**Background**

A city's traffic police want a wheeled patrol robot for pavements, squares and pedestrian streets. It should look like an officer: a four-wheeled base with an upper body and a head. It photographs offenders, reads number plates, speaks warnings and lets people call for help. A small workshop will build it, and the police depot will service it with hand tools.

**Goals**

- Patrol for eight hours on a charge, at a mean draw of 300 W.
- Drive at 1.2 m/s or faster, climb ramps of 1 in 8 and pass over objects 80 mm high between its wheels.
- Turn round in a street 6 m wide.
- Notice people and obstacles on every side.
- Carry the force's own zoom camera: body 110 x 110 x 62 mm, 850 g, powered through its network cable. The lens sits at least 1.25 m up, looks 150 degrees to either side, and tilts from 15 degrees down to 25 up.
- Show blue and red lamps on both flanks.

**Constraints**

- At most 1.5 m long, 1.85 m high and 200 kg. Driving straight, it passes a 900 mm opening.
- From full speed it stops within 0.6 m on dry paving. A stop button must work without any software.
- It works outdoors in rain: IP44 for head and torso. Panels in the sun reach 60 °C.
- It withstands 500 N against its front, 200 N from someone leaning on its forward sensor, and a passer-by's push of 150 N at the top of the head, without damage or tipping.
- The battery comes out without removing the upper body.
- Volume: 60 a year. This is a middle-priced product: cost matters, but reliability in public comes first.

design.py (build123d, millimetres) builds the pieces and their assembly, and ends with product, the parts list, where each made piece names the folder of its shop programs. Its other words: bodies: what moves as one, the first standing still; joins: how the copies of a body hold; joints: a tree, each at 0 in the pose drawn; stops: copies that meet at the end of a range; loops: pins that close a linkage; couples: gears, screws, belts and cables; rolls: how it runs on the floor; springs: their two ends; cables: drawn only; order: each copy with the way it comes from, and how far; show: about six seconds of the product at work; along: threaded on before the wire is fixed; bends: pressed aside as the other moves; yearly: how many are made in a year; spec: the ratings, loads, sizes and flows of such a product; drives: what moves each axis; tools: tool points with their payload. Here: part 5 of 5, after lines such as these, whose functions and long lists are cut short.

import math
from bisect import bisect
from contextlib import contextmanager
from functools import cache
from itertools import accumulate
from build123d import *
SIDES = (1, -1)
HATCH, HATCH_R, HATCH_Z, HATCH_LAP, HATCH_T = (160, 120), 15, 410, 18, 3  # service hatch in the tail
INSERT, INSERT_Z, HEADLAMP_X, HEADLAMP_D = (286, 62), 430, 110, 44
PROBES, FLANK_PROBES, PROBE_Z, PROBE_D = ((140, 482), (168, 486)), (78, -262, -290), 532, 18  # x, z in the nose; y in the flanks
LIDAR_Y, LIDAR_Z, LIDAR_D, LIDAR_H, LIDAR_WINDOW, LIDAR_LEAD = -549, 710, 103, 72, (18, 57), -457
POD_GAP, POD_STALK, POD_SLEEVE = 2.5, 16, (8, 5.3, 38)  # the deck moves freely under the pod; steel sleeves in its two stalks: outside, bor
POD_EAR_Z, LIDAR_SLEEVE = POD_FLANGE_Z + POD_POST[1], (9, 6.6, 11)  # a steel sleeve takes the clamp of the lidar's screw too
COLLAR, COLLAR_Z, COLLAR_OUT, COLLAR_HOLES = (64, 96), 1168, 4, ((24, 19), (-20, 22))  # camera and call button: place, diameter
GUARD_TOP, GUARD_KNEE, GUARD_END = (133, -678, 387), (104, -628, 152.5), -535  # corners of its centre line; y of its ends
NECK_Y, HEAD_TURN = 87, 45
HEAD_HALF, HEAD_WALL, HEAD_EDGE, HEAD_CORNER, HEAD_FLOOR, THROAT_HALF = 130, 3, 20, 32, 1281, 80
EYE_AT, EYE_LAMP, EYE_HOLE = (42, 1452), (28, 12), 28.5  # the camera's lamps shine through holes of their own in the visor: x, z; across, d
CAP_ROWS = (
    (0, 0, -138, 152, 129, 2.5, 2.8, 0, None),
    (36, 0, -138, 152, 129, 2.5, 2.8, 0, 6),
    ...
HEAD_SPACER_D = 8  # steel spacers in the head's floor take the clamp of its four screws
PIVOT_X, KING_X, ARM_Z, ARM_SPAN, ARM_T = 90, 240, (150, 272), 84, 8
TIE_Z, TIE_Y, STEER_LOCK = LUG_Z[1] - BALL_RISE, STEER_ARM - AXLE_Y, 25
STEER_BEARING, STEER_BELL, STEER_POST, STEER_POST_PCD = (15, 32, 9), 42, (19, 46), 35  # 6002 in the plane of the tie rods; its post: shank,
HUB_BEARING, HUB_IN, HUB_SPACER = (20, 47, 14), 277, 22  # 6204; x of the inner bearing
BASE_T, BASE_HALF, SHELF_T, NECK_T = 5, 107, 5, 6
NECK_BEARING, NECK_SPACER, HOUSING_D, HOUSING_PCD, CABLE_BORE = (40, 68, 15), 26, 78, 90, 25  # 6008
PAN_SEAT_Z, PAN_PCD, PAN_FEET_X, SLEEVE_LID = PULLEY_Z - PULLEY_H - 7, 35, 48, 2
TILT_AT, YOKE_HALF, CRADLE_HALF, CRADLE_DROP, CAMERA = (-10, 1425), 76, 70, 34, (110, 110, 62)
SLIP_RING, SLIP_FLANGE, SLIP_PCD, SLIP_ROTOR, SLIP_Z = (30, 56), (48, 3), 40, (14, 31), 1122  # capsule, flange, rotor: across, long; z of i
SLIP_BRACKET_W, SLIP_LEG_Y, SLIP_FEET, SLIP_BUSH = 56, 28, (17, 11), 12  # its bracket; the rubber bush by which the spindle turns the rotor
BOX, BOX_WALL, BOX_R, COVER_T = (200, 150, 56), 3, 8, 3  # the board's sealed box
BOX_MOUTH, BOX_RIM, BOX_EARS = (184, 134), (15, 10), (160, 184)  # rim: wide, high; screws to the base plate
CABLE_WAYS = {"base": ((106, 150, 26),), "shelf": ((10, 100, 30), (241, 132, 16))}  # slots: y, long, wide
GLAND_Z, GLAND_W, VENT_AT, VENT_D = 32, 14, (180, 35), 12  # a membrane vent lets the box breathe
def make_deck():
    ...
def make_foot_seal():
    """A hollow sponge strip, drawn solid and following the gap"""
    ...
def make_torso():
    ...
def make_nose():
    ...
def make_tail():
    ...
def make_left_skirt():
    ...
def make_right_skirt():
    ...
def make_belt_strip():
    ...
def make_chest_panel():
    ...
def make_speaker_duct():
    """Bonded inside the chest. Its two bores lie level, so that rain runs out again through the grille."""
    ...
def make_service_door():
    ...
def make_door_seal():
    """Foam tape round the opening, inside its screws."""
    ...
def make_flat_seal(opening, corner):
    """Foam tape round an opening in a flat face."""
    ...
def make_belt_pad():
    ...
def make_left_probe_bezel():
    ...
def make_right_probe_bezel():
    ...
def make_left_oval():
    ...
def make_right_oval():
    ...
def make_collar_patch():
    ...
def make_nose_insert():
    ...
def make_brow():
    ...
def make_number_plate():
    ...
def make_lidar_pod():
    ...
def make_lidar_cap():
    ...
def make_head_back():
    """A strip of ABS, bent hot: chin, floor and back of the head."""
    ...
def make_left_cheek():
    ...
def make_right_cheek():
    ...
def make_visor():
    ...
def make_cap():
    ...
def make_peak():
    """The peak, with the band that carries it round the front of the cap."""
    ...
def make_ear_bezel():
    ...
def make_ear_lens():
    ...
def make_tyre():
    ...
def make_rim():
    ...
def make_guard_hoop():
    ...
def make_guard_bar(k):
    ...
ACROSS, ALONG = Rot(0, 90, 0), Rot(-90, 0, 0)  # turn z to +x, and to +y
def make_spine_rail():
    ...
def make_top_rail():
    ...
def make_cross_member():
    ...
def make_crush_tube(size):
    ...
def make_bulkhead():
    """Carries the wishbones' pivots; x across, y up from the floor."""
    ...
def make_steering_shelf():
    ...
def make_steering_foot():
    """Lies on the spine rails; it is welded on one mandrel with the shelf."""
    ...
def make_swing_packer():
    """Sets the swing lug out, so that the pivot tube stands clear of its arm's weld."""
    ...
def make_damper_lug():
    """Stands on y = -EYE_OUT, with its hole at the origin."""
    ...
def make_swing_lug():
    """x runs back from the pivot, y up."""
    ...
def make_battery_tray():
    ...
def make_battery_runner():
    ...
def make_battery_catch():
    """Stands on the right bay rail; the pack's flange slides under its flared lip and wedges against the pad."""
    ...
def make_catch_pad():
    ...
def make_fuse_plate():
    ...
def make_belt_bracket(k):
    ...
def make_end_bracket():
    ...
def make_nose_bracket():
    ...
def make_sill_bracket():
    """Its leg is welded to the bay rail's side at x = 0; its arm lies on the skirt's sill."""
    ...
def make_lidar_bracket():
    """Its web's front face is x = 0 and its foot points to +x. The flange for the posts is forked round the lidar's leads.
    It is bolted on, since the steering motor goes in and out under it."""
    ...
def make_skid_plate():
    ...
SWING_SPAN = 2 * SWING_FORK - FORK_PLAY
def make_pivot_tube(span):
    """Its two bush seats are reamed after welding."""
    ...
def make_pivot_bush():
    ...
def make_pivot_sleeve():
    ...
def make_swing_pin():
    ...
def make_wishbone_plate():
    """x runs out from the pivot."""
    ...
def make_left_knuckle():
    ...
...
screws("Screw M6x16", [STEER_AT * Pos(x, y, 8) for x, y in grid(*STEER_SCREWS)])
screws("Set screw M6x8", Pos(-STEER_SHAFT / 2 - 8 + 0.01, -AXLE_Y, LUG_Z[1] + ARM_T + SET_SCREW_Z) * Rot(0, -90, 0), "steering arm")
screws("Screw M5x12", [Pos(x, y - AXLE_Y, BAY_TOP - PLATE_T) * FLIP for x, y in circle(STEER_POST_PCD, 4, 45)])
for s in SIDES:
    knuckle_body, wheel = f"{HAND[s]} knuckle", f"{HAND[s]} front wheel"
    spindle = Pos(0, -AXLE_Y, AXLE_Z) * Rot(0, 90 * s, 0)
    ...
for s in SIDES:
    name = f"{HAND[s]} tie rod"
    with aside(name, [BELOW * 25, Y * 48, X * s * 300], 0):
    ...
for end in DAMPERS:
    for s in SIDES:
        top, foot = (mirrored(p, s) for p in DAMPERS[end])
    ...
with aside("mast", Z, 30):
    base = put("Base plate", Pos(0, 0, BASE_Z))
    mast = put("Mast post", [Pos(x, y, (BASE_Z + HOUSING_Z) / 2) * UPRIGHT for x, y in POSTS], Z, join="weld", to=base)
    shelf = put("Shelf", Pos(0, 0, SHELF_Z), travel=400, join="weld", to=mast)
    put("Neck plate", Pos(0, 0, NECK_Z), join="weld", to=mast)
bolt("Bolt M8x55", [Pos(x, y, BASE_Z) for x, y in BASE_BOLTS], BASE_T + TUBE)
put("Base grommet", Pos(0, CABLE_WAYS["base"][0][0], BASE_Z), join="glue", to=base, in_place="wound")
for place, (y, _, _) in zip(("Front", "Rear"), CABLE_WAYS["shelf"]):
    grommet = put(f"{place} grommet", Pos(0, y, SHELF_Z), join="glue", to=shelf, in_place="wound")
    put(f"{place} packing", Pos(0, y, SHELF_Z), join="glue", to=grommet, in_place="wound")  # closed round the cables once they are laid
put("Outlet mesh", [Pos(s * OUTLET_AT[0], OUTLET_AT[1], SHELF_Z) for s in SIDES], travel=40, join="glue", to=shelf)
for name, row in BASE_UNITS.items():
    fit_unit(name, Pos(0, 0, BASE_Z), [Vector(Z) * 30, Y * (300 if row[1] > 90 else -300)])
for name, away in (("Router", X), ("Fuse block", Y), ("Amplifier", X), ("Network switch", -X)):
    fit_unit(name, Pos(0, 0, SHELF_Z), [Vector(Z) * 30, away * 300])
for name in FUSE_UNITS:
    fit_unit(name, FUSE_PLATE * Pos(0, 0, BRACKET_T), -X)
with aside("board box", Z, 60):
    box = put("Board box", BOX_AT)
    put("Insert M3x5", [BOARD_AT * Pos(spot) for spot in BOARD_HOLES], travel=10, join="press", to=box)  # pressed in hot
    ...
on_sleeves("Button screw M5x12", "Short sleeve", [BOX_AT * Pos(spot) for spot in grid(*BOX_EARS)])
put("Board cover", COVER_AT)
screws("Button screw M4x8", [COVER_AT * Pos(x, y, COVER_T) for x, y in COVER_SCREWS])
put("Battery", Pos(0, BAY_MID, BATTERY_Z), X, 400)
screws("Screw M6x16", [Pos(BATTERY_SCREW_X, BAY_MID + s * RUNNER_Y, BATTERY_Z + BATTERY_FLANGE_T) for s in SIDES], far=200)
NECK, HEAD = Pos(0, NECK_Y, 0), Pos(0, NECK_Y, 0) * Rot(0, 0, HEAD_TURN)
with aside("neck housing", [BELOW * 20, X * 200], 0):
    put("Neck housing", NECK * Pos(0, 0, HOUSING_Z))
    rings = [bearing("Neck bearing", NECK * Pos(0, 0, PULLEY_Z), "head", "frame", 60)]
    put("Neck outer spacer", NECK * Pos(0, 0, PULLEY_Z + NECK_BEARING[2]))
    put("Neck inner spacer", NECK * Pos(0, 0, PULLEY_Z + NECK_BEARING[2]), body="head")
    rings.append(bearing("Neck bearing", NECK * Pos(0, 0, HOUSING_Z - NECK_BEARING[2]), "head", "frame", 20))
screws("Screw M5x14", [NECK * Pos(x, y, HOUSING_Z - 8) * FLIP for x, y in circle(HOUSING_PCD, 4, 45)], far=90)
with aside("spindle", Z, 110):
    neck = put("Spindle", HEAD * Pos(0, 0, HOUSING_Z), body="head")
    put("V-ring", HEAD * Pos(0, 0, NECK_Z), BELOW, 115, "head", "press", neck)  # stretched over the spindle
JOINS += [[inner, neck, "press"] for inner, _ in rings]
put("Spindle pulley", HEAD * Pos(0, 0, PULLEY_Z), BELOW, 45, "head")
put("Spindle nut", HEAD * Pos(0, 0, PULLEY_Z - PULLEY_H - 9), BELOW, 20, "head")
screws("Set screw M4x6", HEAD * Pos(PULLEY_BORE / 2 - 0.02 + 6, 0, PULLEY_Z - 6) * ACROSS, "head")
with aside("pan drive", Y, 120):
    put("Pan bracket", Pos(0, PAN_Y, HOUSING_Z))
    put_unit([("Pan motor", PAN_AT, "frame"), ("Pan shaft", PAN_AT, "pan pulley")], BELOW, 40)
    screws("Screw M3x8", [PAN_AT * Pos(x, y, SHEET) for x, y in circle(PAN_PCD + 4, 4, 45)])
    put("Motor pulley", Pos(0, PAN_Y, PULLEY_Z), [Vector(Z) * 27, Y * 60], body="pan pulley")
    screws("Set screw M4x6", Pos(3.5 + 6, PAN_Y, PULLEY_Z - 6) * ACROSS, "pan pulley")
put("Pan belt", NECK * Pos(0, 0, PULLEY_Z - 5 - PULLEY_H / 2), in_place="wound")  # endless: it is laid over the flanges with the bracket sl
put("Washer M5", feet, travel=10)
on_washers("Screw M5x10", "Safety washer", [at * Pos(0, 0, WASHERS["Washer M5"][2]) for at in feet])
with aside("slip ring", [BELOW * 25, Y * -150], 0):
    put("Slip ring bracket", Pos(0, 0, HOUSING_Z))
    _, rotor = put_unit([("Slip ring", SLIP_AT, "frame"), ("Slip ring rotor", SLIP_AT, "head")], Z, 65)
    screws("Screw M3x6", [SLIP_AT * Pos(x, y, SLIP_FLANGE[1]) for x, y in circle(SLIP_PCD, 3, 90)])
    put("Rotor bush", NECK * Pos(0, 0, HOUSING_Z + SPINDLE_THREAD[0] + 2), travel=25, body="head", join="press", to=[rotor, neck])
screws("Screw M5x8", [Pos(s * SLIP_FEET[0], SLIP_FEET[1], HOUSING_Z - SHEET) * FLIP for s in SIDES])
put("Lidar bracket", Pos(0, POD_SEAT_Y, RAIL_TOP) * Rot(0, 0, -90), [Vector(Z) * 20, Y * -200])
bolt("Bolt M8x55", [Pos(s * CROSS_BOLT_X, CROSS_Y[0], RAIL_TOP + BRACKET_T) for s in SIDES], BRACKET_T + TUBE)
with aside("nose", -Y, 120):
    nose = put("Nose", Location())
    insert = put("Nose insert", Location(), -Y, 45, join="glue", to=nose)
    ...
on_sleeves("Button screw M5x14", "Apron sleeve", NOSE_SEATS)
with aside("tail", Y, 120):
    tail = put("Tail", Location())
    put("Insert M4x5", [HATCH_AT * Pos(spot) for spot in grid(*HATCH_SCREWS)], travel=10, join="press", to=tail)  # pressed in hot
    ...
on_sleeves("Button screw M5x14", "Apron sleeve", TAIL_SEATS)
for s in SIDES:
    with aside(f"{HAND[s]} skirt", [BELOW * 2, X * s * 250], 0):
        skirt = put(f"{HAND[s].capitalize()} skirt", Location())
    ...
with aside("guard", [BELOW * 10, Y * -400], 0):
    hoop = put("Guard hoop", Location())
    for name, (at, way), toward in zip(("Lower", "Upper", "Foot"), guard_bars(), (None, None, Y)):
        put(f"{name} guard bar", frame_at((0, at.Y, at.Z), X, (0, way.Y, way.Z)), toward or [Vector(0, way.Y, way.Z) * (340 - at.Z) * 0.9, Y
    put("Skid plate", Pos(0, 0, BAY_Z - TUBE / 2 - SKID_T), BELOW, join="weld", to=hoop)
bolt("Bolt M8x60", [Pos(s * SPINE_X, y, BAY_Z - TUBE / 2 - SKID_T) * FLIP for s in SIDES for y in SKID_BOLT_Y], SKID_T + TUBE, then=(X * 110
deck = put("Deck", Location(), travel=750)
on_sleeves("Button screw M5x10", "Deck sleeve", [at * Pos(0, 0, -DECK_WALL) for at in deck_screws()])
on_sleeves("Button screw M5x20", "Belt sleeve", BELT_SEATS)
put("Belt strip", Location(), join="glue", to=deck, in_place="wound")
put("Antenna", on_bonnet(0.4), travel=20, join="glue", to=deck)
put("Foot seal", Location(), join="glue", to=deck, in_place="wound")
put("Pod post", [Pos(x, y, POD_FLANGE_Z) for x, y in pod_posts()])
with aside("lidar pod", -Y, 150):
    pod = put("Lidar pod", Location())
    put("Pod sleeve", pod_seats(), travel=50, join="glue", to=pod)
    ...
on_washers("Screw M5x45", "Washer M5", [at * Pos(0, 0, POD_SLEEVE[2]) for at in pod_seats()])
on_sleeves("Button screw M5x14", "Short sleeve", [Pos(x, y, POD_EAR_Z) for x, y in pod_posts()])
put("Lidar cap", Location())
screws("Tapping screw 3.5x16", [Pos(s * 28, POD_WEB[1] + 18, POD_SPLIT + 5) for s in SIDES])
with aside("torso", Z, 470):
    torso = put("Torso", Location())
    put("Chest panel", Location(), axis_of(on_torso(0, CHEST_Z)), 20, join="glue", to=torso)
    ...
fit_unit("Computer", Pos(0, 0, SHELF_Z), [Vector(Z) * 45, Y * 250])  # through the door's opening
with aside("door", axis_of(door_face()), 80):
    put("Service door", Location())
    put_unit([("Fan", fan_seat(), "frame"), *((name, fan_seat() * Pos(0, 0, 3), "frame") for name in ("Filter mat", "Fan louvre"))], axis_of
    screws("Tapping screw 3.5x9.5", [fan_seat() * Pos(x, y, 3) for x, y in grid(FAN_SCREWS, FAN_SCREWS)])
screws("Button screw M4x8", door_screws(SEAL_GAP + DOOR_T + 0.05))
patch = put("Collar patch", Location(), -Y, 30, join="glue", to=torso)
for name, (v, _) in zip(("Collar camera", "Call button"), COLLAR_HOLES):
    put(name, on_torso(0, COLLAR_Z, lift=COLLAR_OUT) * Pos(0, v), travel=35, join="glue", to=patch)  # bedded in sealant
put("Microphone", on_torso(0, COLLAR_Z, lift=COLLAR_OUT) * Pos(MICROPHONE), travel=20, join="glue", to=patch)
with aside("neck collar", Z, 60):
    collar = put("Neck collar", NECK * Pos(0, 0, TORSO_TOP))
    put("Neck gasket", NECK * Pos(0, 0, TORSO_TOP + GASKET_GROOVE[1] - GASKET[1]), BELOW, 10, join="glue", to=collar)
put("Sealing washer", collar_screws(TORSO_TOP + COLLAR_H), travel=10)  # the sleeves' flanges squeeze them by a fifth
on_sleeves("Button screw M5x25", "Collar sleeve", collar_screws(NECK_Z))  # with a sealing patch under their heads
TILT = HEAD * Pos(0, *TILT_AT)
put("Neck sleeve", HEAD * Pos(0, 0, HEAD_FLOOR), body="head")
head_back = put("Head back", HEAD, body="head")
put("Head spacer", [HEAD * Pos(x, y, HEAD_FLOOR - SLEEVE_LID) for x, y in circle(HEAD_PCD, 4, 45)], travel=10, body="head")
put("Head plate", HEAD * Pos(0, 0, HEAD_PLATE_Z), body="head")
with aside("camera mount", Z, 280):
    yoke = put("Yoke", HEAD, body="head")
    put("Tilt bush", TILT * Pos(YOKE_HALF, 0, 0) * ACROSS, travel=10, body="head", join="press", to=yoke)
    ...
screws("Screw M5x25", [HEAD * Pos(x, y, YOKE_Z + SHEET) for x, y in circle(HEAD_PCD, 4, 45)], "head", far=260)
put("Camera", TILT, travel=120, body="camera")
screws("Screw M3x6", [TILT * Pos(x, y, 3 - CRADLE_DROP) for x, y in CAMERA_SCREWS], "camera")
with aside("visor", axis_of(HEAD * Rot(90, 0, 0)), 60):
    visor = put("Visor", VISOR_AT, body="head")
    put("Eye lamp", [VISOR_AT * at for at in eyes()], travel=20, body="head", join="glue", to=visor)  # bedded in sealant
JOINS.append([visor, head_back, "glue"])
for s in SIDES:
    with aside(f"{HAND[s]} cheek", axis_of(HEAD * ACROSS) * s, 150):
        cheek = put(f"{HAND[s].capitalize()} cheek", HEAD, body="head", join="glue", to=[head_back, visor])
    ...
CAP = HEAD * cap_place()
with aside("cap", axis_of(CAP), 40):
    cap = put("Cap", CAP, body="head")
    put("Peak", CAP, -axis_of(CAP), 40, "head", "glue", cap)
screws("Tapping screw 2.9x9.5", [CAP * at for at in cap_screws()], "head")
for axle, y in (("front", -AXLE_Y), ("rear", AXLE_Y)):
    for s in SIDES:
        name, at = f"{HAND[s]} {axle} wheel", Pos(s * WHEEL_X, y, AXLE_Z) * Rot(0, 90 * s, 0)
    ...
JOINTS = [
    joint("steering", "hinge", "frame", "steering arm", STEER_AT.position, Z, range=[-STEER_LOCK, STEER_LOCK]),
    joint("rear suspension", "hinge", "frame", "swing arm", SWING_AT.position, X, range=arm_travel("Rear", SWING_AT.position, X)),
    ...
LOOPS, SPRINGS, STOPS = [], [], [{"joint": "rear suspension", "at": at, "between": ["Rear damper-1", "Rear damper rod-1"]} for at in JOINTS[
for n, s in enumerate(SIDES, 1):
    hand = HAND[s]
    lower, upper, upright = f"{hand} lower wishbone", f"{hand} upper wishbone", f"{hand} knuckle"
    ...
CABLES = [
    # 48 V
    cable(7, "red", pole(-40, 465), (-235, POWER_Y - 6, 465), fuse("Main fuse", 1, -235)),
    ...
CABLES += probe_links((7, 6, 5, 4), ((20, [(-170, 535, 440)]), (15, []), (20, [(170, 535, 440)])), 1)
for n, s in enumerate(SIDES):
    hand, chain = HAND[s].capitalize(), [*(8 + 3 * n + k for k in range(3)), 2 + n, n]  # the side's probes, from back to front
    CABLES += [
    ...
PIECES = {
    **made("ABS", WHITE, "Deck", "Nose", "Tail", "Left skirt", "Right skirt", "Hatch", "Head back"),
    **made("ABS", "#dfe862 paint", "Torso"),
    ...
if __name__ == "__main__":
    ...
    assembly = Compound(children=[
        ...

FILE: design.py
        *[at * make_spine_rail() for at in AT["Spine rail"]],  # Spine rail
        *[at * make_crush_tube(8) for at in AT["Crush tube 14"]],  # Crush tube 14
        *[at * make_battery_tray() for at in AT["Battery tray"]],  # Battery tray
        *[at * make_battery_runner() for at in AT["Battery runner"]],  # Battery runner
        *[at * make_battery_catch() for at in AT["Battery catch"]],  # Battery catch
        *[at * make_steering_foot() for at in AT["Steering foot"]],  # Steering foot
        *[at * make_bulkhead() for at in AT["Bulkhead"]],  # Bulkhead
        *[at * make_steering_shelf() for at in AT["Steering shelf"]],  # Steering shelf
        *[at * make_nose_bracket() for at in AT["Nose bracket"]],  # Nose bracket
        *[at * make_top_rail() for at in AT["Top rail"]],  # Top rail
        *[at * make_cross_member() for at in AT["Cross member"]],  # Cross member
        *[at * make_lidar_bracket() for at in AT["Lidar bracket"]],  # Lidar bracket
        *[at * make_fuse_plate() for at in AT["Fuse plate"]],  # Fuse plate
        *[at * make_swing_packer() for at in AT["Swing packer"]],  # Swing packer
        *[at * make_swing_lug() for at in AT["Swing lug"]],  # Swing lug
        *[at * make_sill_bracket() for at in AT["Sill bracket"]],  # Sill bracket
        *[at * make_damper_lug() for at in AT["Damper lug"]],  # Damper lug
        *[at * make_belt_bracket(0) for at in AT["Belt bracket A"]],  # Belt bracket A
        *[at * make_belt_bracket(1) for at in AT["Belt bracket B"]],  # Belt bracket B
        *[at * make_belt_bracket(2) for at in AT["Belt bracket C"]],  # Belt bracket C
        *[at * make_belt_bracket(3) for at in AT["Belt bracket D"]],  # Belt bracket D
        *[at * make_end_bracket() for at in AT["End bracket"]],  # End bracket
        *[at * make_catch_pad() for at in AT["Catch pad"]],  # Catch pad
        *[at * make_belt_pad() for at in AT["Belt pad"]],  # Belt pad
        *[at * make_pivot_tube(SWING_SPAN) for at in AT["Swing tube"]],  # Swing tube
        *[at * make_swing_arm() for at in AT["Swing arm"]],  # Swing arm
        *[at * make_swing_brace() for at in AT["Swing brace"]],  # Swing brace
        *[at * make_crush_tube(10) for at in AT["Crush tube 16"]],  # Crush tube 16
        *[at * make_pivot_bush() for at in AT["Pivot bush"]],  # Pivot bush
        *[at * make_swing_pin() for at in AT["Swing pin"]],  # Swing pin
        *[at * make_standard("ISO4017 M10x25") for at in AT["Bolt M10x25"]],  # Bolt M10x25
        *[at * make_transaxle() for at in AT["Transaxle"]],  # Transaxle
        *[at * make_half_shaft() for at in AT["Half shaft"]],  # Half shaft
        *[at * make_standard("ISO4017 M10x65") for at in AT["Bolt M10x65"]],  # Bolt M10x65
        *[at * make_standard("ISO7040 M10") for at in AT["Lock nut M10"]],  # Lock nut M10
        *[at * make_steering_arm() for at in AT["Steering arm"]],  # Steering arm
        *[at * make_steering_hub() for at in AT["Steering hub"]],  # Steering hub
        *[at * make_bearing_ring(STEER_BEARING, False) for at in AT["Steering bearing inner ring"]],  # Steering bearing inner ring
        *[at * make_bearing_ring(STEER_BEARING, True) for at in AT["Steering bearing outer ring"]],  # Steering bearing outer ring
        *[at * make_steering_post() for at in AT["Steering post"]],  # Steering post
        *[at * make_steering_motor() for at in AT["Steering motor"]],  # Steering motor
        *[at * make_steering_shaft() for at in AT["Steering shaft"]],  # Steering shaft
        *[at * make_standard("ISO4762 M6x16") for at in AT["Screw M6x16"]],  # Screw M6x16
        *[at * make_standard("ISO4026 M6x8") for at in AT["Set screw M6x8"]],  # Set screw M6x8
        *[at * make_standard("ISO4762 M5x12") for at in AT["Screw M5x12"]],  # Screw M5x12
        *[at * make_left_knuckle() for at in AT["Left knuckle"]],  # Left knuckle
        *[at * make_stub_axle() for at in AT["Stub axle"]],  # Stub axle
        *[at * make_wishbone_plate() for at in AT["Wishbone plate"]],  # Wishbone plate
        *[at * make_pivot_tube(ARM_SPAN) for at in AT["Wishbone tube"]],  # Wishbone tube
        *[at * make_pivot_sleeve() for at in AT["Pivot sleeve"]],  # Pivot sleeve
        *[at * make_flange_joint() for at in AT["Wishbone joint"]],  # Wishbone joint
        *[at * make_ball_stud() for at in AT["Wishbone stud"]],  # Wishbone stud
        *[at * make_standard("ISO4762 M8x16") for at in AT["Screw M8x16"]],  # Screw M8x16
        *[at * make_ball_housing() for at in AT["Ball joint"]],  # Ball joint
        *[at * make_ball_stud() for at in AT["Ball stud"]],  # Ball stud
        *[at * make_standard("ISO4035 M12") for at in AT["Thin nut M12"]],  # Thin nut M12
        *[at * make_ball_housing() for at in AT["Left-hand ball joint"]],  # Left-hand ball joint
        *[at * make_ball_stud() for at in AT["Left-hand ball stud"]],  # Left-hand ball stud
        *[at * make_standard("ISO4035 M12") for at in AT["Left-hand nut"]],  # Left-hand nut
        *[at * make_hub() for at in AT["Hub"]],  # Hub
        *[at * make_standard("ISO4762 M10x40") for at in AT["Screw M10x40"]],  # Screw M10x40
        *[at * make_bearing_ring(HUB_BEARING, False) for at in AT["Hub bearing inner ring"]],  # Hub bearing inner ring
        *[at * make_bearing_ring(HUB_BEARING, True) for at in AT["Hub bearing outer ring"]],  # Hub bearing outer ring
        *[at * make_hub_outer_spacer() for at in AT["Hub outer spacer"]],  # Hub outer spacer
        *[at * make_hub_inner_spacer() for at in AT["Hub inner spacer"]],  # Hub inner spacer
        *[at * make_circlip() for at in AT["Circlip"]],  # Circlip
        *[at * make_washer("Axle washer") for at in AT["Axle washer"]],  # Axle washer
        *[at * make_standard("ISO7040 M16") for at in AT["Lock nut M16"]],  # Lock nut M16
        *[at * make_dust_cap() for at in AT["Dust cap"]],  # Dust cap
        *[at * make_standard("ISO4017 M10x110") for at in AT["Bolt M10x110"]],  # Bolt M10x110
        *[at * make_right_knuckle() for at in AT["Right knuckle"]],  # Right knuckle
        *[at * make_tie_rod() for at in AT["Tie rod"]],  # Tie rod
        *[at * make_damper("Front") for at in AT["Front damper"]],  # Front damper
        *[at * make_damper_rod("Front") for at in AT["Front damper rod"]],  # Front damper rod
        *[at * make_bump_stop() for at in AT["Front bump stop"]],  # Front bump stop
        *[at * make_spring("Front") for at in AT["Front spring"]],  # Front spring
        *[at * make_seat_ring() for at in AT["Spring seat"]],  # Spring seat
        *[at * make_standard("ISO4017 M8x45") for at in AT["Bolt M8x45"]],  # Bolt M8x45
        *[at * make_standard("ISO7040 M8") for at in AT["Lock nut M8"]],  # Lock nut M8
        *[at * make_damper("Rear") for at in AT["Rear damper"]],  # Rear damper
        *[at * make_damper_rod("Rear") for at in AT["Rear damper rod"]],  # Rear damper rod
        *[at * make_bump_stop() for at in AT["Rear bump stop"]],  # Rear bump stop
        *[at * make_spring("Rear") for at in AT["Rear spring"]],  # Rear spring
        *[at * make_battery() for at in AT["Battery"]],  # Battery
        *[at * make_standard("ISO7040 M6") for at in AT["Lock nut M6"]],  # Lock nut M6
        *[at * make_base_plate() for at in AT["Base plate"]],  # Base plate
        *[at * make_mast_post() for at in AT["Mast post"]],  # Mast post
        *[at * make_shelf() for at in AT["Shelf"]],  # Shelf
        *[at * make_neck_plate() for at in AT["Neck plate"]],  # Neck plate
        *[at * make_standard("ISO4017 M8x55") for at in AT["Bolt M8x55"]],  # Bolt M8x55
        *[at * make_grommet(CABLE_WAYS["base"][0], BASE_T) for at in AT["Base grommet"]],  # Base grommet
        *[at * make_grommet(CABLE_WAYS["shelf"][0], SHELF_T) for at in AT["Front grommet"]],  # Front grommet
        *[at * make_grommet(CABLE_WAYS["shelf"][1], SHELF_T) for at in AT["Rear grommet"]],  # Rear grommet
        *[at * make_packing(CABLE_WAYS["shelf"][0]) for at in AT["Front packing"]],  # Front packing
        *[at * make_packing(CABLE_WAYS["shelf"][1]) for at in AT["Rear packing"]],  # Rear packing
        *[at * make_outlet_mesh() for at in AT["Outlet mesh"]],  # Outlet mesh
        *[at * make_unit("Contactor") for at in AT["Contactor"]],  # Contactor
        *[at * make_unit("Precharge relay") for at in AT["Precharge relay"]],  # Precharge relay
        *[at * make_standard("ISO4762 M4x8") for at in AT["Screw M4x8"]],  # Screw M4x8
        *[at * make_unit("Main fuse") for at in AT["Main fuse"]],  # Main fuse
        *[at * make_unit("Charge fuse") for at in AT["Charge fuse"]],  # Charge fuse
        *[at * make_unit("Branch fuses") for at in AT["Branch fuses"]],  # Branch fuses
        *[at * make_unit("Drive controller") for at in AT["Drive controller"]],  # Drive controller
        *[at * make_unit("Converter 24 V") for at in AT["Converter 24 V"]],  # Converter 24 V
        *[at * make_unit("Converter 12 V") for at in AT["Converter 12 V"]],  # Converter 12 V
        *[at * make_unit("Computer") for at in AT["Computer"]],  # Computer
        *[at * make_unit("Router") for at in AT["Router"]],  # Router
        *[at * make_unit("Fuse block") for at in AT["Fuse block"]],  # Fuse block
        *[at * make_unit("Amplifier") for at in AT["Amplifier"]],  # Amplifier
        *[at * make_unit("Network switch") for at in AT["Network switch"]],  # Network switch
        *[at * make_board_box() for at in AT["Board box"]],  # Board box
        *[at * make_standard("INSERT M3x5") for at in AT["Insert M3x5"]],  # Insert M3x5
        *[at * make_gland("Front") for at in AT["Front gland"]],  # Front gland
        *[at * make_gland("Left") for at in AT["Left gland"]],  # Left gland
        *[at * make_gland("Rear") for at in AT["Rear gland"]],  # Rear gland
        *[at * make_gland("Right") for at in AT["Right gland"]],  # Right gland
        *[at * make_round_unit(VENT_D, 8, VENT_D + 5, 4) for at in AT["Vent plug"]],  # Vent plug
        *[at * make_flat_seal(BOX_MOUTH, BOX_R - BOX_WALL) for at in AT["Cover seal"]],  # Cover seal
        *[at * make_shell_sleeve("Short sleeve") for at in AT["Short sleeve"]],  # Short sleeve
        *[at * make_board() for at in AT["Chassis board"]],  # Chassis board
        *[at * make_standard("ISO4762 M3x6") for at in AT["Screw M3x6"]],  # Screw M3x6
        *[at * make_board_cover() for at in AT["Board cover"]],  # Board cover
        *[at * make_neck_housing() for at in AT["Neck housing"]],  # Neck housing
        *[at * make_bearing_ring(NECK_BEARING, False) for at in AT["Neck bearing inner ring"]],  # Neck bearing inner ring
        *[at * make_bearing_ring(NECK_BEARING, True) for at in AT["Neck bearing outer ring"]],  # Neck bearing outer ring
        *[at * make_neck_outer_spacer() for at in AT["Neck outer spacer"]],  # Neck outer spacer
        *[at * make_neck_inner_spacer() for at in AT["Neck inner spacer"]],  # Neck inner spacer
        *[at * make_standard("ISO4762 M5x14") for at in AT["Screw M5x14"]],  # Screw M5x14
        *[at * make_spindle() for at in AT["Spindle"]],  # Spindle
        *[at * make_v_ring() for at in AT["V-ring"]],  # V-ring
        *[at * make_pulley(0) for at in AT["Spindle pulley"]],  # Spindle pulley
        *[at * make_lock_nut() for at in AT["Spindle nut"]],  # Spindle nut
        *[at * make_standard("ISO4026 M4x6") for at in AT["Set screw M4x6"]],  # Set screw M4x6
        *[at * make_pan_bracket() for at in AT["Pan bracket"]],  # Pan bracket
        *[at * make_pan_motor() for at in AT["Pan motor"]],  # Pan motor
        *[at * make_pan_shaft() for at in AT["Pan shaft"]],  # Pan shaft
        *[at * make_standard("ISO4762 M3x8") for at in AT["Screw M3x8"]],  # Screw M3x8
        *[at * make_pulley(1) for at in AT["Motor pulley"]],  # Motor pulley
        *[at * make_washer("Washer M5") for at in AT["Washer M5"]],  # Washer M5
        *[at * make_washer("Safety washer") for at in AT["Safety washer"]],  # Safety washer
        *[at * make_standard("ISO4762 M5x10") for at in AT["Screw M5x10"]],  # Screw M5x10
        *[at * make_pan_belt() for at in AT["Pan belt"]],  # Pan belt
        *[at * make_slip_ring_bracket() for at in AT["Slip ring bracket"]],  # Slip ring bracket
        *[at * make_slip_ring() for at in AT["Slip ring"]],  # Slip ring
        *[at * make_slip_rotor() for at in AT["Slip ring rotor"]],  # Slip ring rotor
        *[at * make_spacer(CABLE_BORE + 0.6, SLIP_ROTOR[0] - 0.4, SLIP_BUSH) for at in AT["Rotor bush"]],  # Rotor bush
        *[at * make_standard("ISO4762 M5x8") for at in AT["Screw M5x8"]],  # Screw M5x8
        *[at * make_nose() for at in AT["Nose"]],  # Nose
        *[at * make_nose_insert() for at in AT["Nose insert"]],  # Nose insert
        *[at * make_round_unit(HEADLAMP_D, 30, HEADLAMP_D + 8, 2) for at in AT["Headlamp"]],  # Headlamp
        *[at * make_round_unit(PROBE_D, 14, PROBE_D + 6, 2) for at in AT["Ultrasonic probe"]],  # Ultrasonic probe
        *[at * make_left_probe_bezel() for at in AT["Left probe bezel"]],  # Left probe bezel
        *[at * make_right_probe_bezel() for at in AT["Right probe bezel"]],  # Right probe bezel
        *[at * make_standard("TAPPING 2.2x6.5") for at in AT["Tapping screw 2.2x6.5"]],  # Tapping screw 2.2x6.5
        *[at * make_brow() for at in AT["Brow"]],  # Brow
        *[at * make_number_plate() for at in AT["Number plate"]],  # Number plate
        *[at * make_depth_sensor() for at in AT["Depth sensor"]],  # Depth sensor
        *[at * make_shell_sleeve("Shell sleeve") for at in AT["Shell sleeve"]],  # Shell sleeve
        *[at * make_shell_sleeve("Apron sleeve") for at in AT["Apron sleeve"]],  # Apron sleeve
        *[at * make_standard("ISO7380 M5x12") for at in AT["Button screw M5x12"]],  # Button screw M5x12
        *[at * make_tail() for at in AT["Tail"]],  # Tail
        *[at * make_standard("INSERT M4x5") for at in AT["Insert M4x5"]],  # Insert M4x5
        *[at * make_flat_seal(HATCH, HATCH_R) for at in AT["Hatch seal"]],  # Hatch seal
        *[at * make_hatch() for at in AT["Hatch"]],  # Hatch
        *[at * make_main_switch() for at in AT["Main switch"]],  # Main switch
        *[at * make_panel_nut() for at in AT["Panel nut"]],  # Panel nut
        *[at * make_round_unit(22, 40, 36, 8) for at in AT["Charge socket"]],  # Charge socket
        *[at * make_standard("ISO7380 M4x8") for at in AT["Button screw M4x8"]],  # Button screw M4x8
        *[at * make_left_skirt() for at in AT["Left skirt"]],  # Left skirt
        *[at * make_side_lamp() for at in AT["Blue lamp"]],  # Blue lamp
        *[at * make_side_lamp() for at in AT["Red lamp"]],  # Red lamp
        *[at * make_right_skirt() for at in AT["Right skirt"]],  # Right skirt
        *[at * make_guard_hoop() for at in AT["Guard hoop"]],  # Guard hoop
        *[at * make_guard_bar(0) for at in AT["Lower guard bar"]],  # Lower guard bar
        *[at * make_guard_bar(1) for at in AT["Upper guard bar"]],  # Upper guard bar
        *[at * make_guard_bar(2) for at in AT["Foot guard bar"]],  # Foot guard bar
        *[at * make_skid_plate() for at in AT["Skid plate"]],  # Skid plate
        *[at * make_standard("ISO4017 M8x60") for at in AT["Bolt M8x60"]],  # Bolt M8x60
        *[at * make_deck() for at in AT["Deck"]],  # Deck
        *[at * make_shell_sleeve("Deck sleeve") for at in AT["Deck sleeve"]],  # Deck sleeve
        *[at * make_shell_sleeve("Belt sleeve") for at in AT["Belt sleeve"]],  # Belt sleeve
        *[at * make_standard("ISO7380 M5x10") for at in AT["Button screw M5x10"]],  # Button screw M5x10
        *[at * make_standard("ISO7380 M5x14") for at in AT["Button screw M5x14"]],  # Button screw M5x14
        *[at * make_belt_strip() for at in AT["Belt strip"]],  # Belt strip
        *[at * make_antenna() for at in AT["Antenna"]],  # Antenna
        *[at * make_foot_seal() for at in AT["Foot seal"]],  # Foot seal
        *[at * make_pod_post() for at in AT["Pod post"]],  # Pod post
        *[at * make_lidar_pod() for at in AT["Lidar pod"]],  # Lidar pod
        *[at * make_spacer(*POD_SLEEVE) for at in AT["Pod sleeve"]],  # Pod sleeve
        *[at * make_spacer(*LIDAR_SLEEVE) for at in AT["Lidar sleeve"]],  # Lidar sleeve
        *[at * make_lidar() for at in AT["Lidar"]],  # Lidar
        *[at * make_washer("Washer M6") for at in AT["Washer M6"]],  # Washer M6
        *[at * make_lidar_screw() for at in AT["Lidar screw"]],  # Lidar screw
        *[at * make_lidar_cap() for at in AT["Lidar cap"]],  # Lidar cap
        *[at * make_standard("TAPPING 3.5x16") for at in AT["Tapping screw 3.5x16"]],  # Tapping screw 3.5x16
        *[at * make_standard("ISO4762 M5x45") for at in AT["Screw M5x45"]],  # Screw M5x45
        *[at * make_torso() for at in AT["Torso"]],  # Torso
        *[at * make_chest_panel() for at in AT["Chest panel"]],  # Chest panel
        *[at * make_speaker_duct() for at in AT["Speaker duct"]],  # Speaker duct
        *[at * make_speaker() for at in AT["Speaker"]],  # Speaker
        *[at * make_standard("TAPPING 3.5x9.5") for at in AT["Tapping screw 3.5x9.5"]],  # Tapping screw 3.5x9.5
        *[at * make_door_seal() for at in AT["Door seal"]],  # Door seal
        *[at * make_left_oval() for at in AT["Left oval"]],  # Left oval
        *[at * make_right_oval() for at in AT["Right oval"]],  # Right oval
        *[at * make_stop_button() for at in AT["Stop button"]],  # Stop button
        *[at * make_service_door() for at in AT["Service door"]],  # Service door
        *[at * make_fan() for at in AT["Fan"]],  # Fan
        *[at * make_filter_mat() for at in AT["Filter mat"]],  # Filter mat

        *[at * make_fan_louvre() for at in AT["Fan louvre"]],  # Fan louvre
        *[at * make_collar_patch() for at in AT["Collar patch"]],  # Collar patch
        *[at * make_round_unit(COLLAR_HOLES[0][1], 28, 26, 2) for at in AT["Collar camera"]],  # Collar camera
        *[at * make_round_unit(COLLAR_HOLES[1][1], 28, 34, 3) for at in AT["Call button"]],  # Call button
        *[at * make_microphone() for at in AT["Microphone"]],  # Microphone
        *[at * make_neck_collar() for at in AT["Neck collar"]],  # Neck collar
        *[at * make_neck_gasket() for at in AT["Neck gasket"]],  # Neck gasket
        *[at * make_washer("Sealing washer") for at in AT["Sealing washer"]],  # Sealing washer
        *[at * make_shell_sleeve("Collar sleeve") for at in AT["Collar sleeve"]],  # Collar sleeve
        *[at * make_standard("ISO7380 M5x25") for at in AT["Button screw M5x25"]],  # Button screw M5x25
        *[at * make_standard("ISO7380 M5x20") for at in AT["Button screw M5x20"]],  # Button screw M5x20
        *[at * make_neck_sleeve() for at in AT["Neck sleeve"]],  # Neck sleeve
        *[at * make_head_back() for at in AT["Head back"]],  # Head back
        *[at * make_spacer(HEAD_SPACER_D, 5.3, HEAD_WALL + SLEEVE_LID) for at in AT["Head spacer"]],  # Head spacer
        *[at * make_head_plate() for at in AT["Head plate"]],  # Head plate
        *[at * make_yoke() for at in AT["Yoke"]],  # Yoke
        *[at * make_tilt_bush() for at in AT["Tilt bush"]],  # Tilt bush
        *[at * make_cradle() for at in AT["Cradle"]],  # Cradle
        *[at * make_tilt_hub() for at in AT["Tilt hub"]],  # Tilt hub
        *[at * make_standard("ISO7380 M3x8") for at in AT["Button screw M3x8"]],  # Button screw M3x8
        *[at * make_shoulder_screw() for at in AT["Shoulder screw"]],  # Shoulder screw
        *[at * make_tilt_motor() for at in AT["Tilt motor"]],  # Tilt motor
        *[at * make_tilt_shaft() for at in AT["Tilt shaft"]],  # Tilt shaft
        *[at * make_standard("ISO4026 M3x8") for at in AT["Set screw M3x8"]],  # Set screw M3x8
        *[at * make_standard("ISO4762 M5x25") for at in AT["Screw M5x25"]],  # Screw M5x25
        *[at * make_camera() for at in AT["Camera"]],  # Camera
        *[at * make_left_cheek() for at in AT["Left cheek"]],  # Left cheek
        *[at * make_right_cheek() for at in AT["Right cheek"]],  # Right cheek
        *[at * make_standard("INSERT M5x8") for at in AT["Insert M5x8"]],  # Insert M5x8
        *[at * make_visor() for at in AT["Visor"]],  # Visor
        *[at * make_round_unit(*EYE_LAMP, EYE_LAMP[0] + 6, 1.5) for at in AT["Eye lamp"]],  # Eye lamp
        *[at * make_round_unit(9.6, 8, 22, 3) for at in AT["Ear light"]],  # Ear light
        *[at * make_ear_bezel() for at in AT["Ear bezel"]],  # Ear bezel
        *[at * make_ear_lens() for at in AT["Ear lens"]],  # Ear lens
        *[at * make_cap() for at in AT["Cap"]],  # Cap
        *[at * make_peak() for at in AT["Peak"]],  # Peak
        *[at * make_standard("TAPPING 2.9x9.5") for at in AT["Tapping screw 2.9x9.5"]],  # Tapping screw 2.9x9.5
        *[at * make_rim() for at in AT["Rim"]],  # Rim
        *[at * make_tyre() for at in AT["Tyre"]],  # Tyre
    ])

product = {
    "name": "Wheeled police patrol robot",
    "yearly": 60,
    "pieces": PIECES,
    "bodies": BODIES,
    "joins": JOINS,
    "joints": JOINTS,
    "loops": LOOPS,
    "stops": STOPS,
    "springs": SPRINGS,
    "bends": [[f"{end} bump stop-{n}", f"{end} damper-{n}"] for end in DAMPERS for n in (1, 2)],
    "couples": [{"follows": "pan pulley", "drive": "head pan", "between": ["Motor pulley-1", "Spindle pulley-1"], "belt": "Pan belt-1"}],
    "drives": [
        # One motor turns both rear wheels through the differential; each is listed with half its torque
        *({"joint": f"{HAND[s]} rear wheel", "by": ["Transaxle-1", f"Half shaft-{n}"], "rated": 69, "peak": 145, "speed": 382, "brake": True} for n, s in enumerate(SIDES, 1)),
        {"joint": "steering", "by": ["Steering motor-1", "Steering shaft-1"], "rated": 30, "peak": 80, "speed": 60},
        {"joint": "head pan", "by": ["Pan motor-1", "Pan shaft-1"], "rated": 5, "peak": 15, "speed": 60},
        {"joint": "camera tilt", "by": ["Tilt motor-1", "Tilt shaft-1"], "rated": 1.5, "peak": 2.5, "speed": 30},
    ],
    # It carries no load: its tool is the camera, whose weight is drawn.
    "tools": [{"on": "Camera-1", "at": numbers((TILT * Pos(0, -CAMERA[1] / 2 - 24, 0)).position), "payload_kg": 0}],
    "rolls": {"along": [0, -1, 0], "wheels": [[f"{hand} {axle} wheel", f"Tyre-{1 + 2 * a + n}"] for a, axle in enumerate(("front", "rear")) for n, hand in enumerate(HAND.values())]},
    "cables": CABLES,
    "order": ORDER,
    "show": [
        {"move": {"roll": 900, "head pan": -HEAD_TURN}, "seconds": 1.8},
        {"move": {"steering": STEER_LOCK, "head pan": -130, "camera tilt": -20}, "seconds": 1.4},
        {"light": True, "seconds": 0.6},
        {"move": {"steering": -STEER_LOCK, "head pan": 50, "camera tilt": 25}, "seconds": 2},
        {"move": {"steering": 0, "head pan": 0, "camera tilt": 0}, "seconds": 1},
        {"move": {"roll": 1600}, "seconds": 1.2},
    ],
    "spec": {
        "grams": 180000,
        "size": [780, 1340, 1645],
        "volts": 48, "watts": 300, "run_hours": 8,  # the mean power on patrol
        "ip": 44,  # of head and torso, which the filter fan keeps under pressure; the lower body is open below, its units are sealed ones and its board lies in a sealed box
        "loads": [{"on": "Guard hoop-1", "newtons": 500, "way": [0, 1, 0], "at": [0, *GUARD_TOP[1:]]}, {"on": "Lidar pod-1", "newtons": 200, "way": [0, 0, -1], "at": [0, LIDAR_Y, LIDAR_Z]},
                  {"on": "Cap-1", "newtons": 150, "way": numbers(axis_of(HEAD * ALONG)), "at": numbers((CAP * Pos(0, CAP_ROWS[3][2], CAP_ROWS[3][0])).position)}],  # a passer-by's push
    },
}
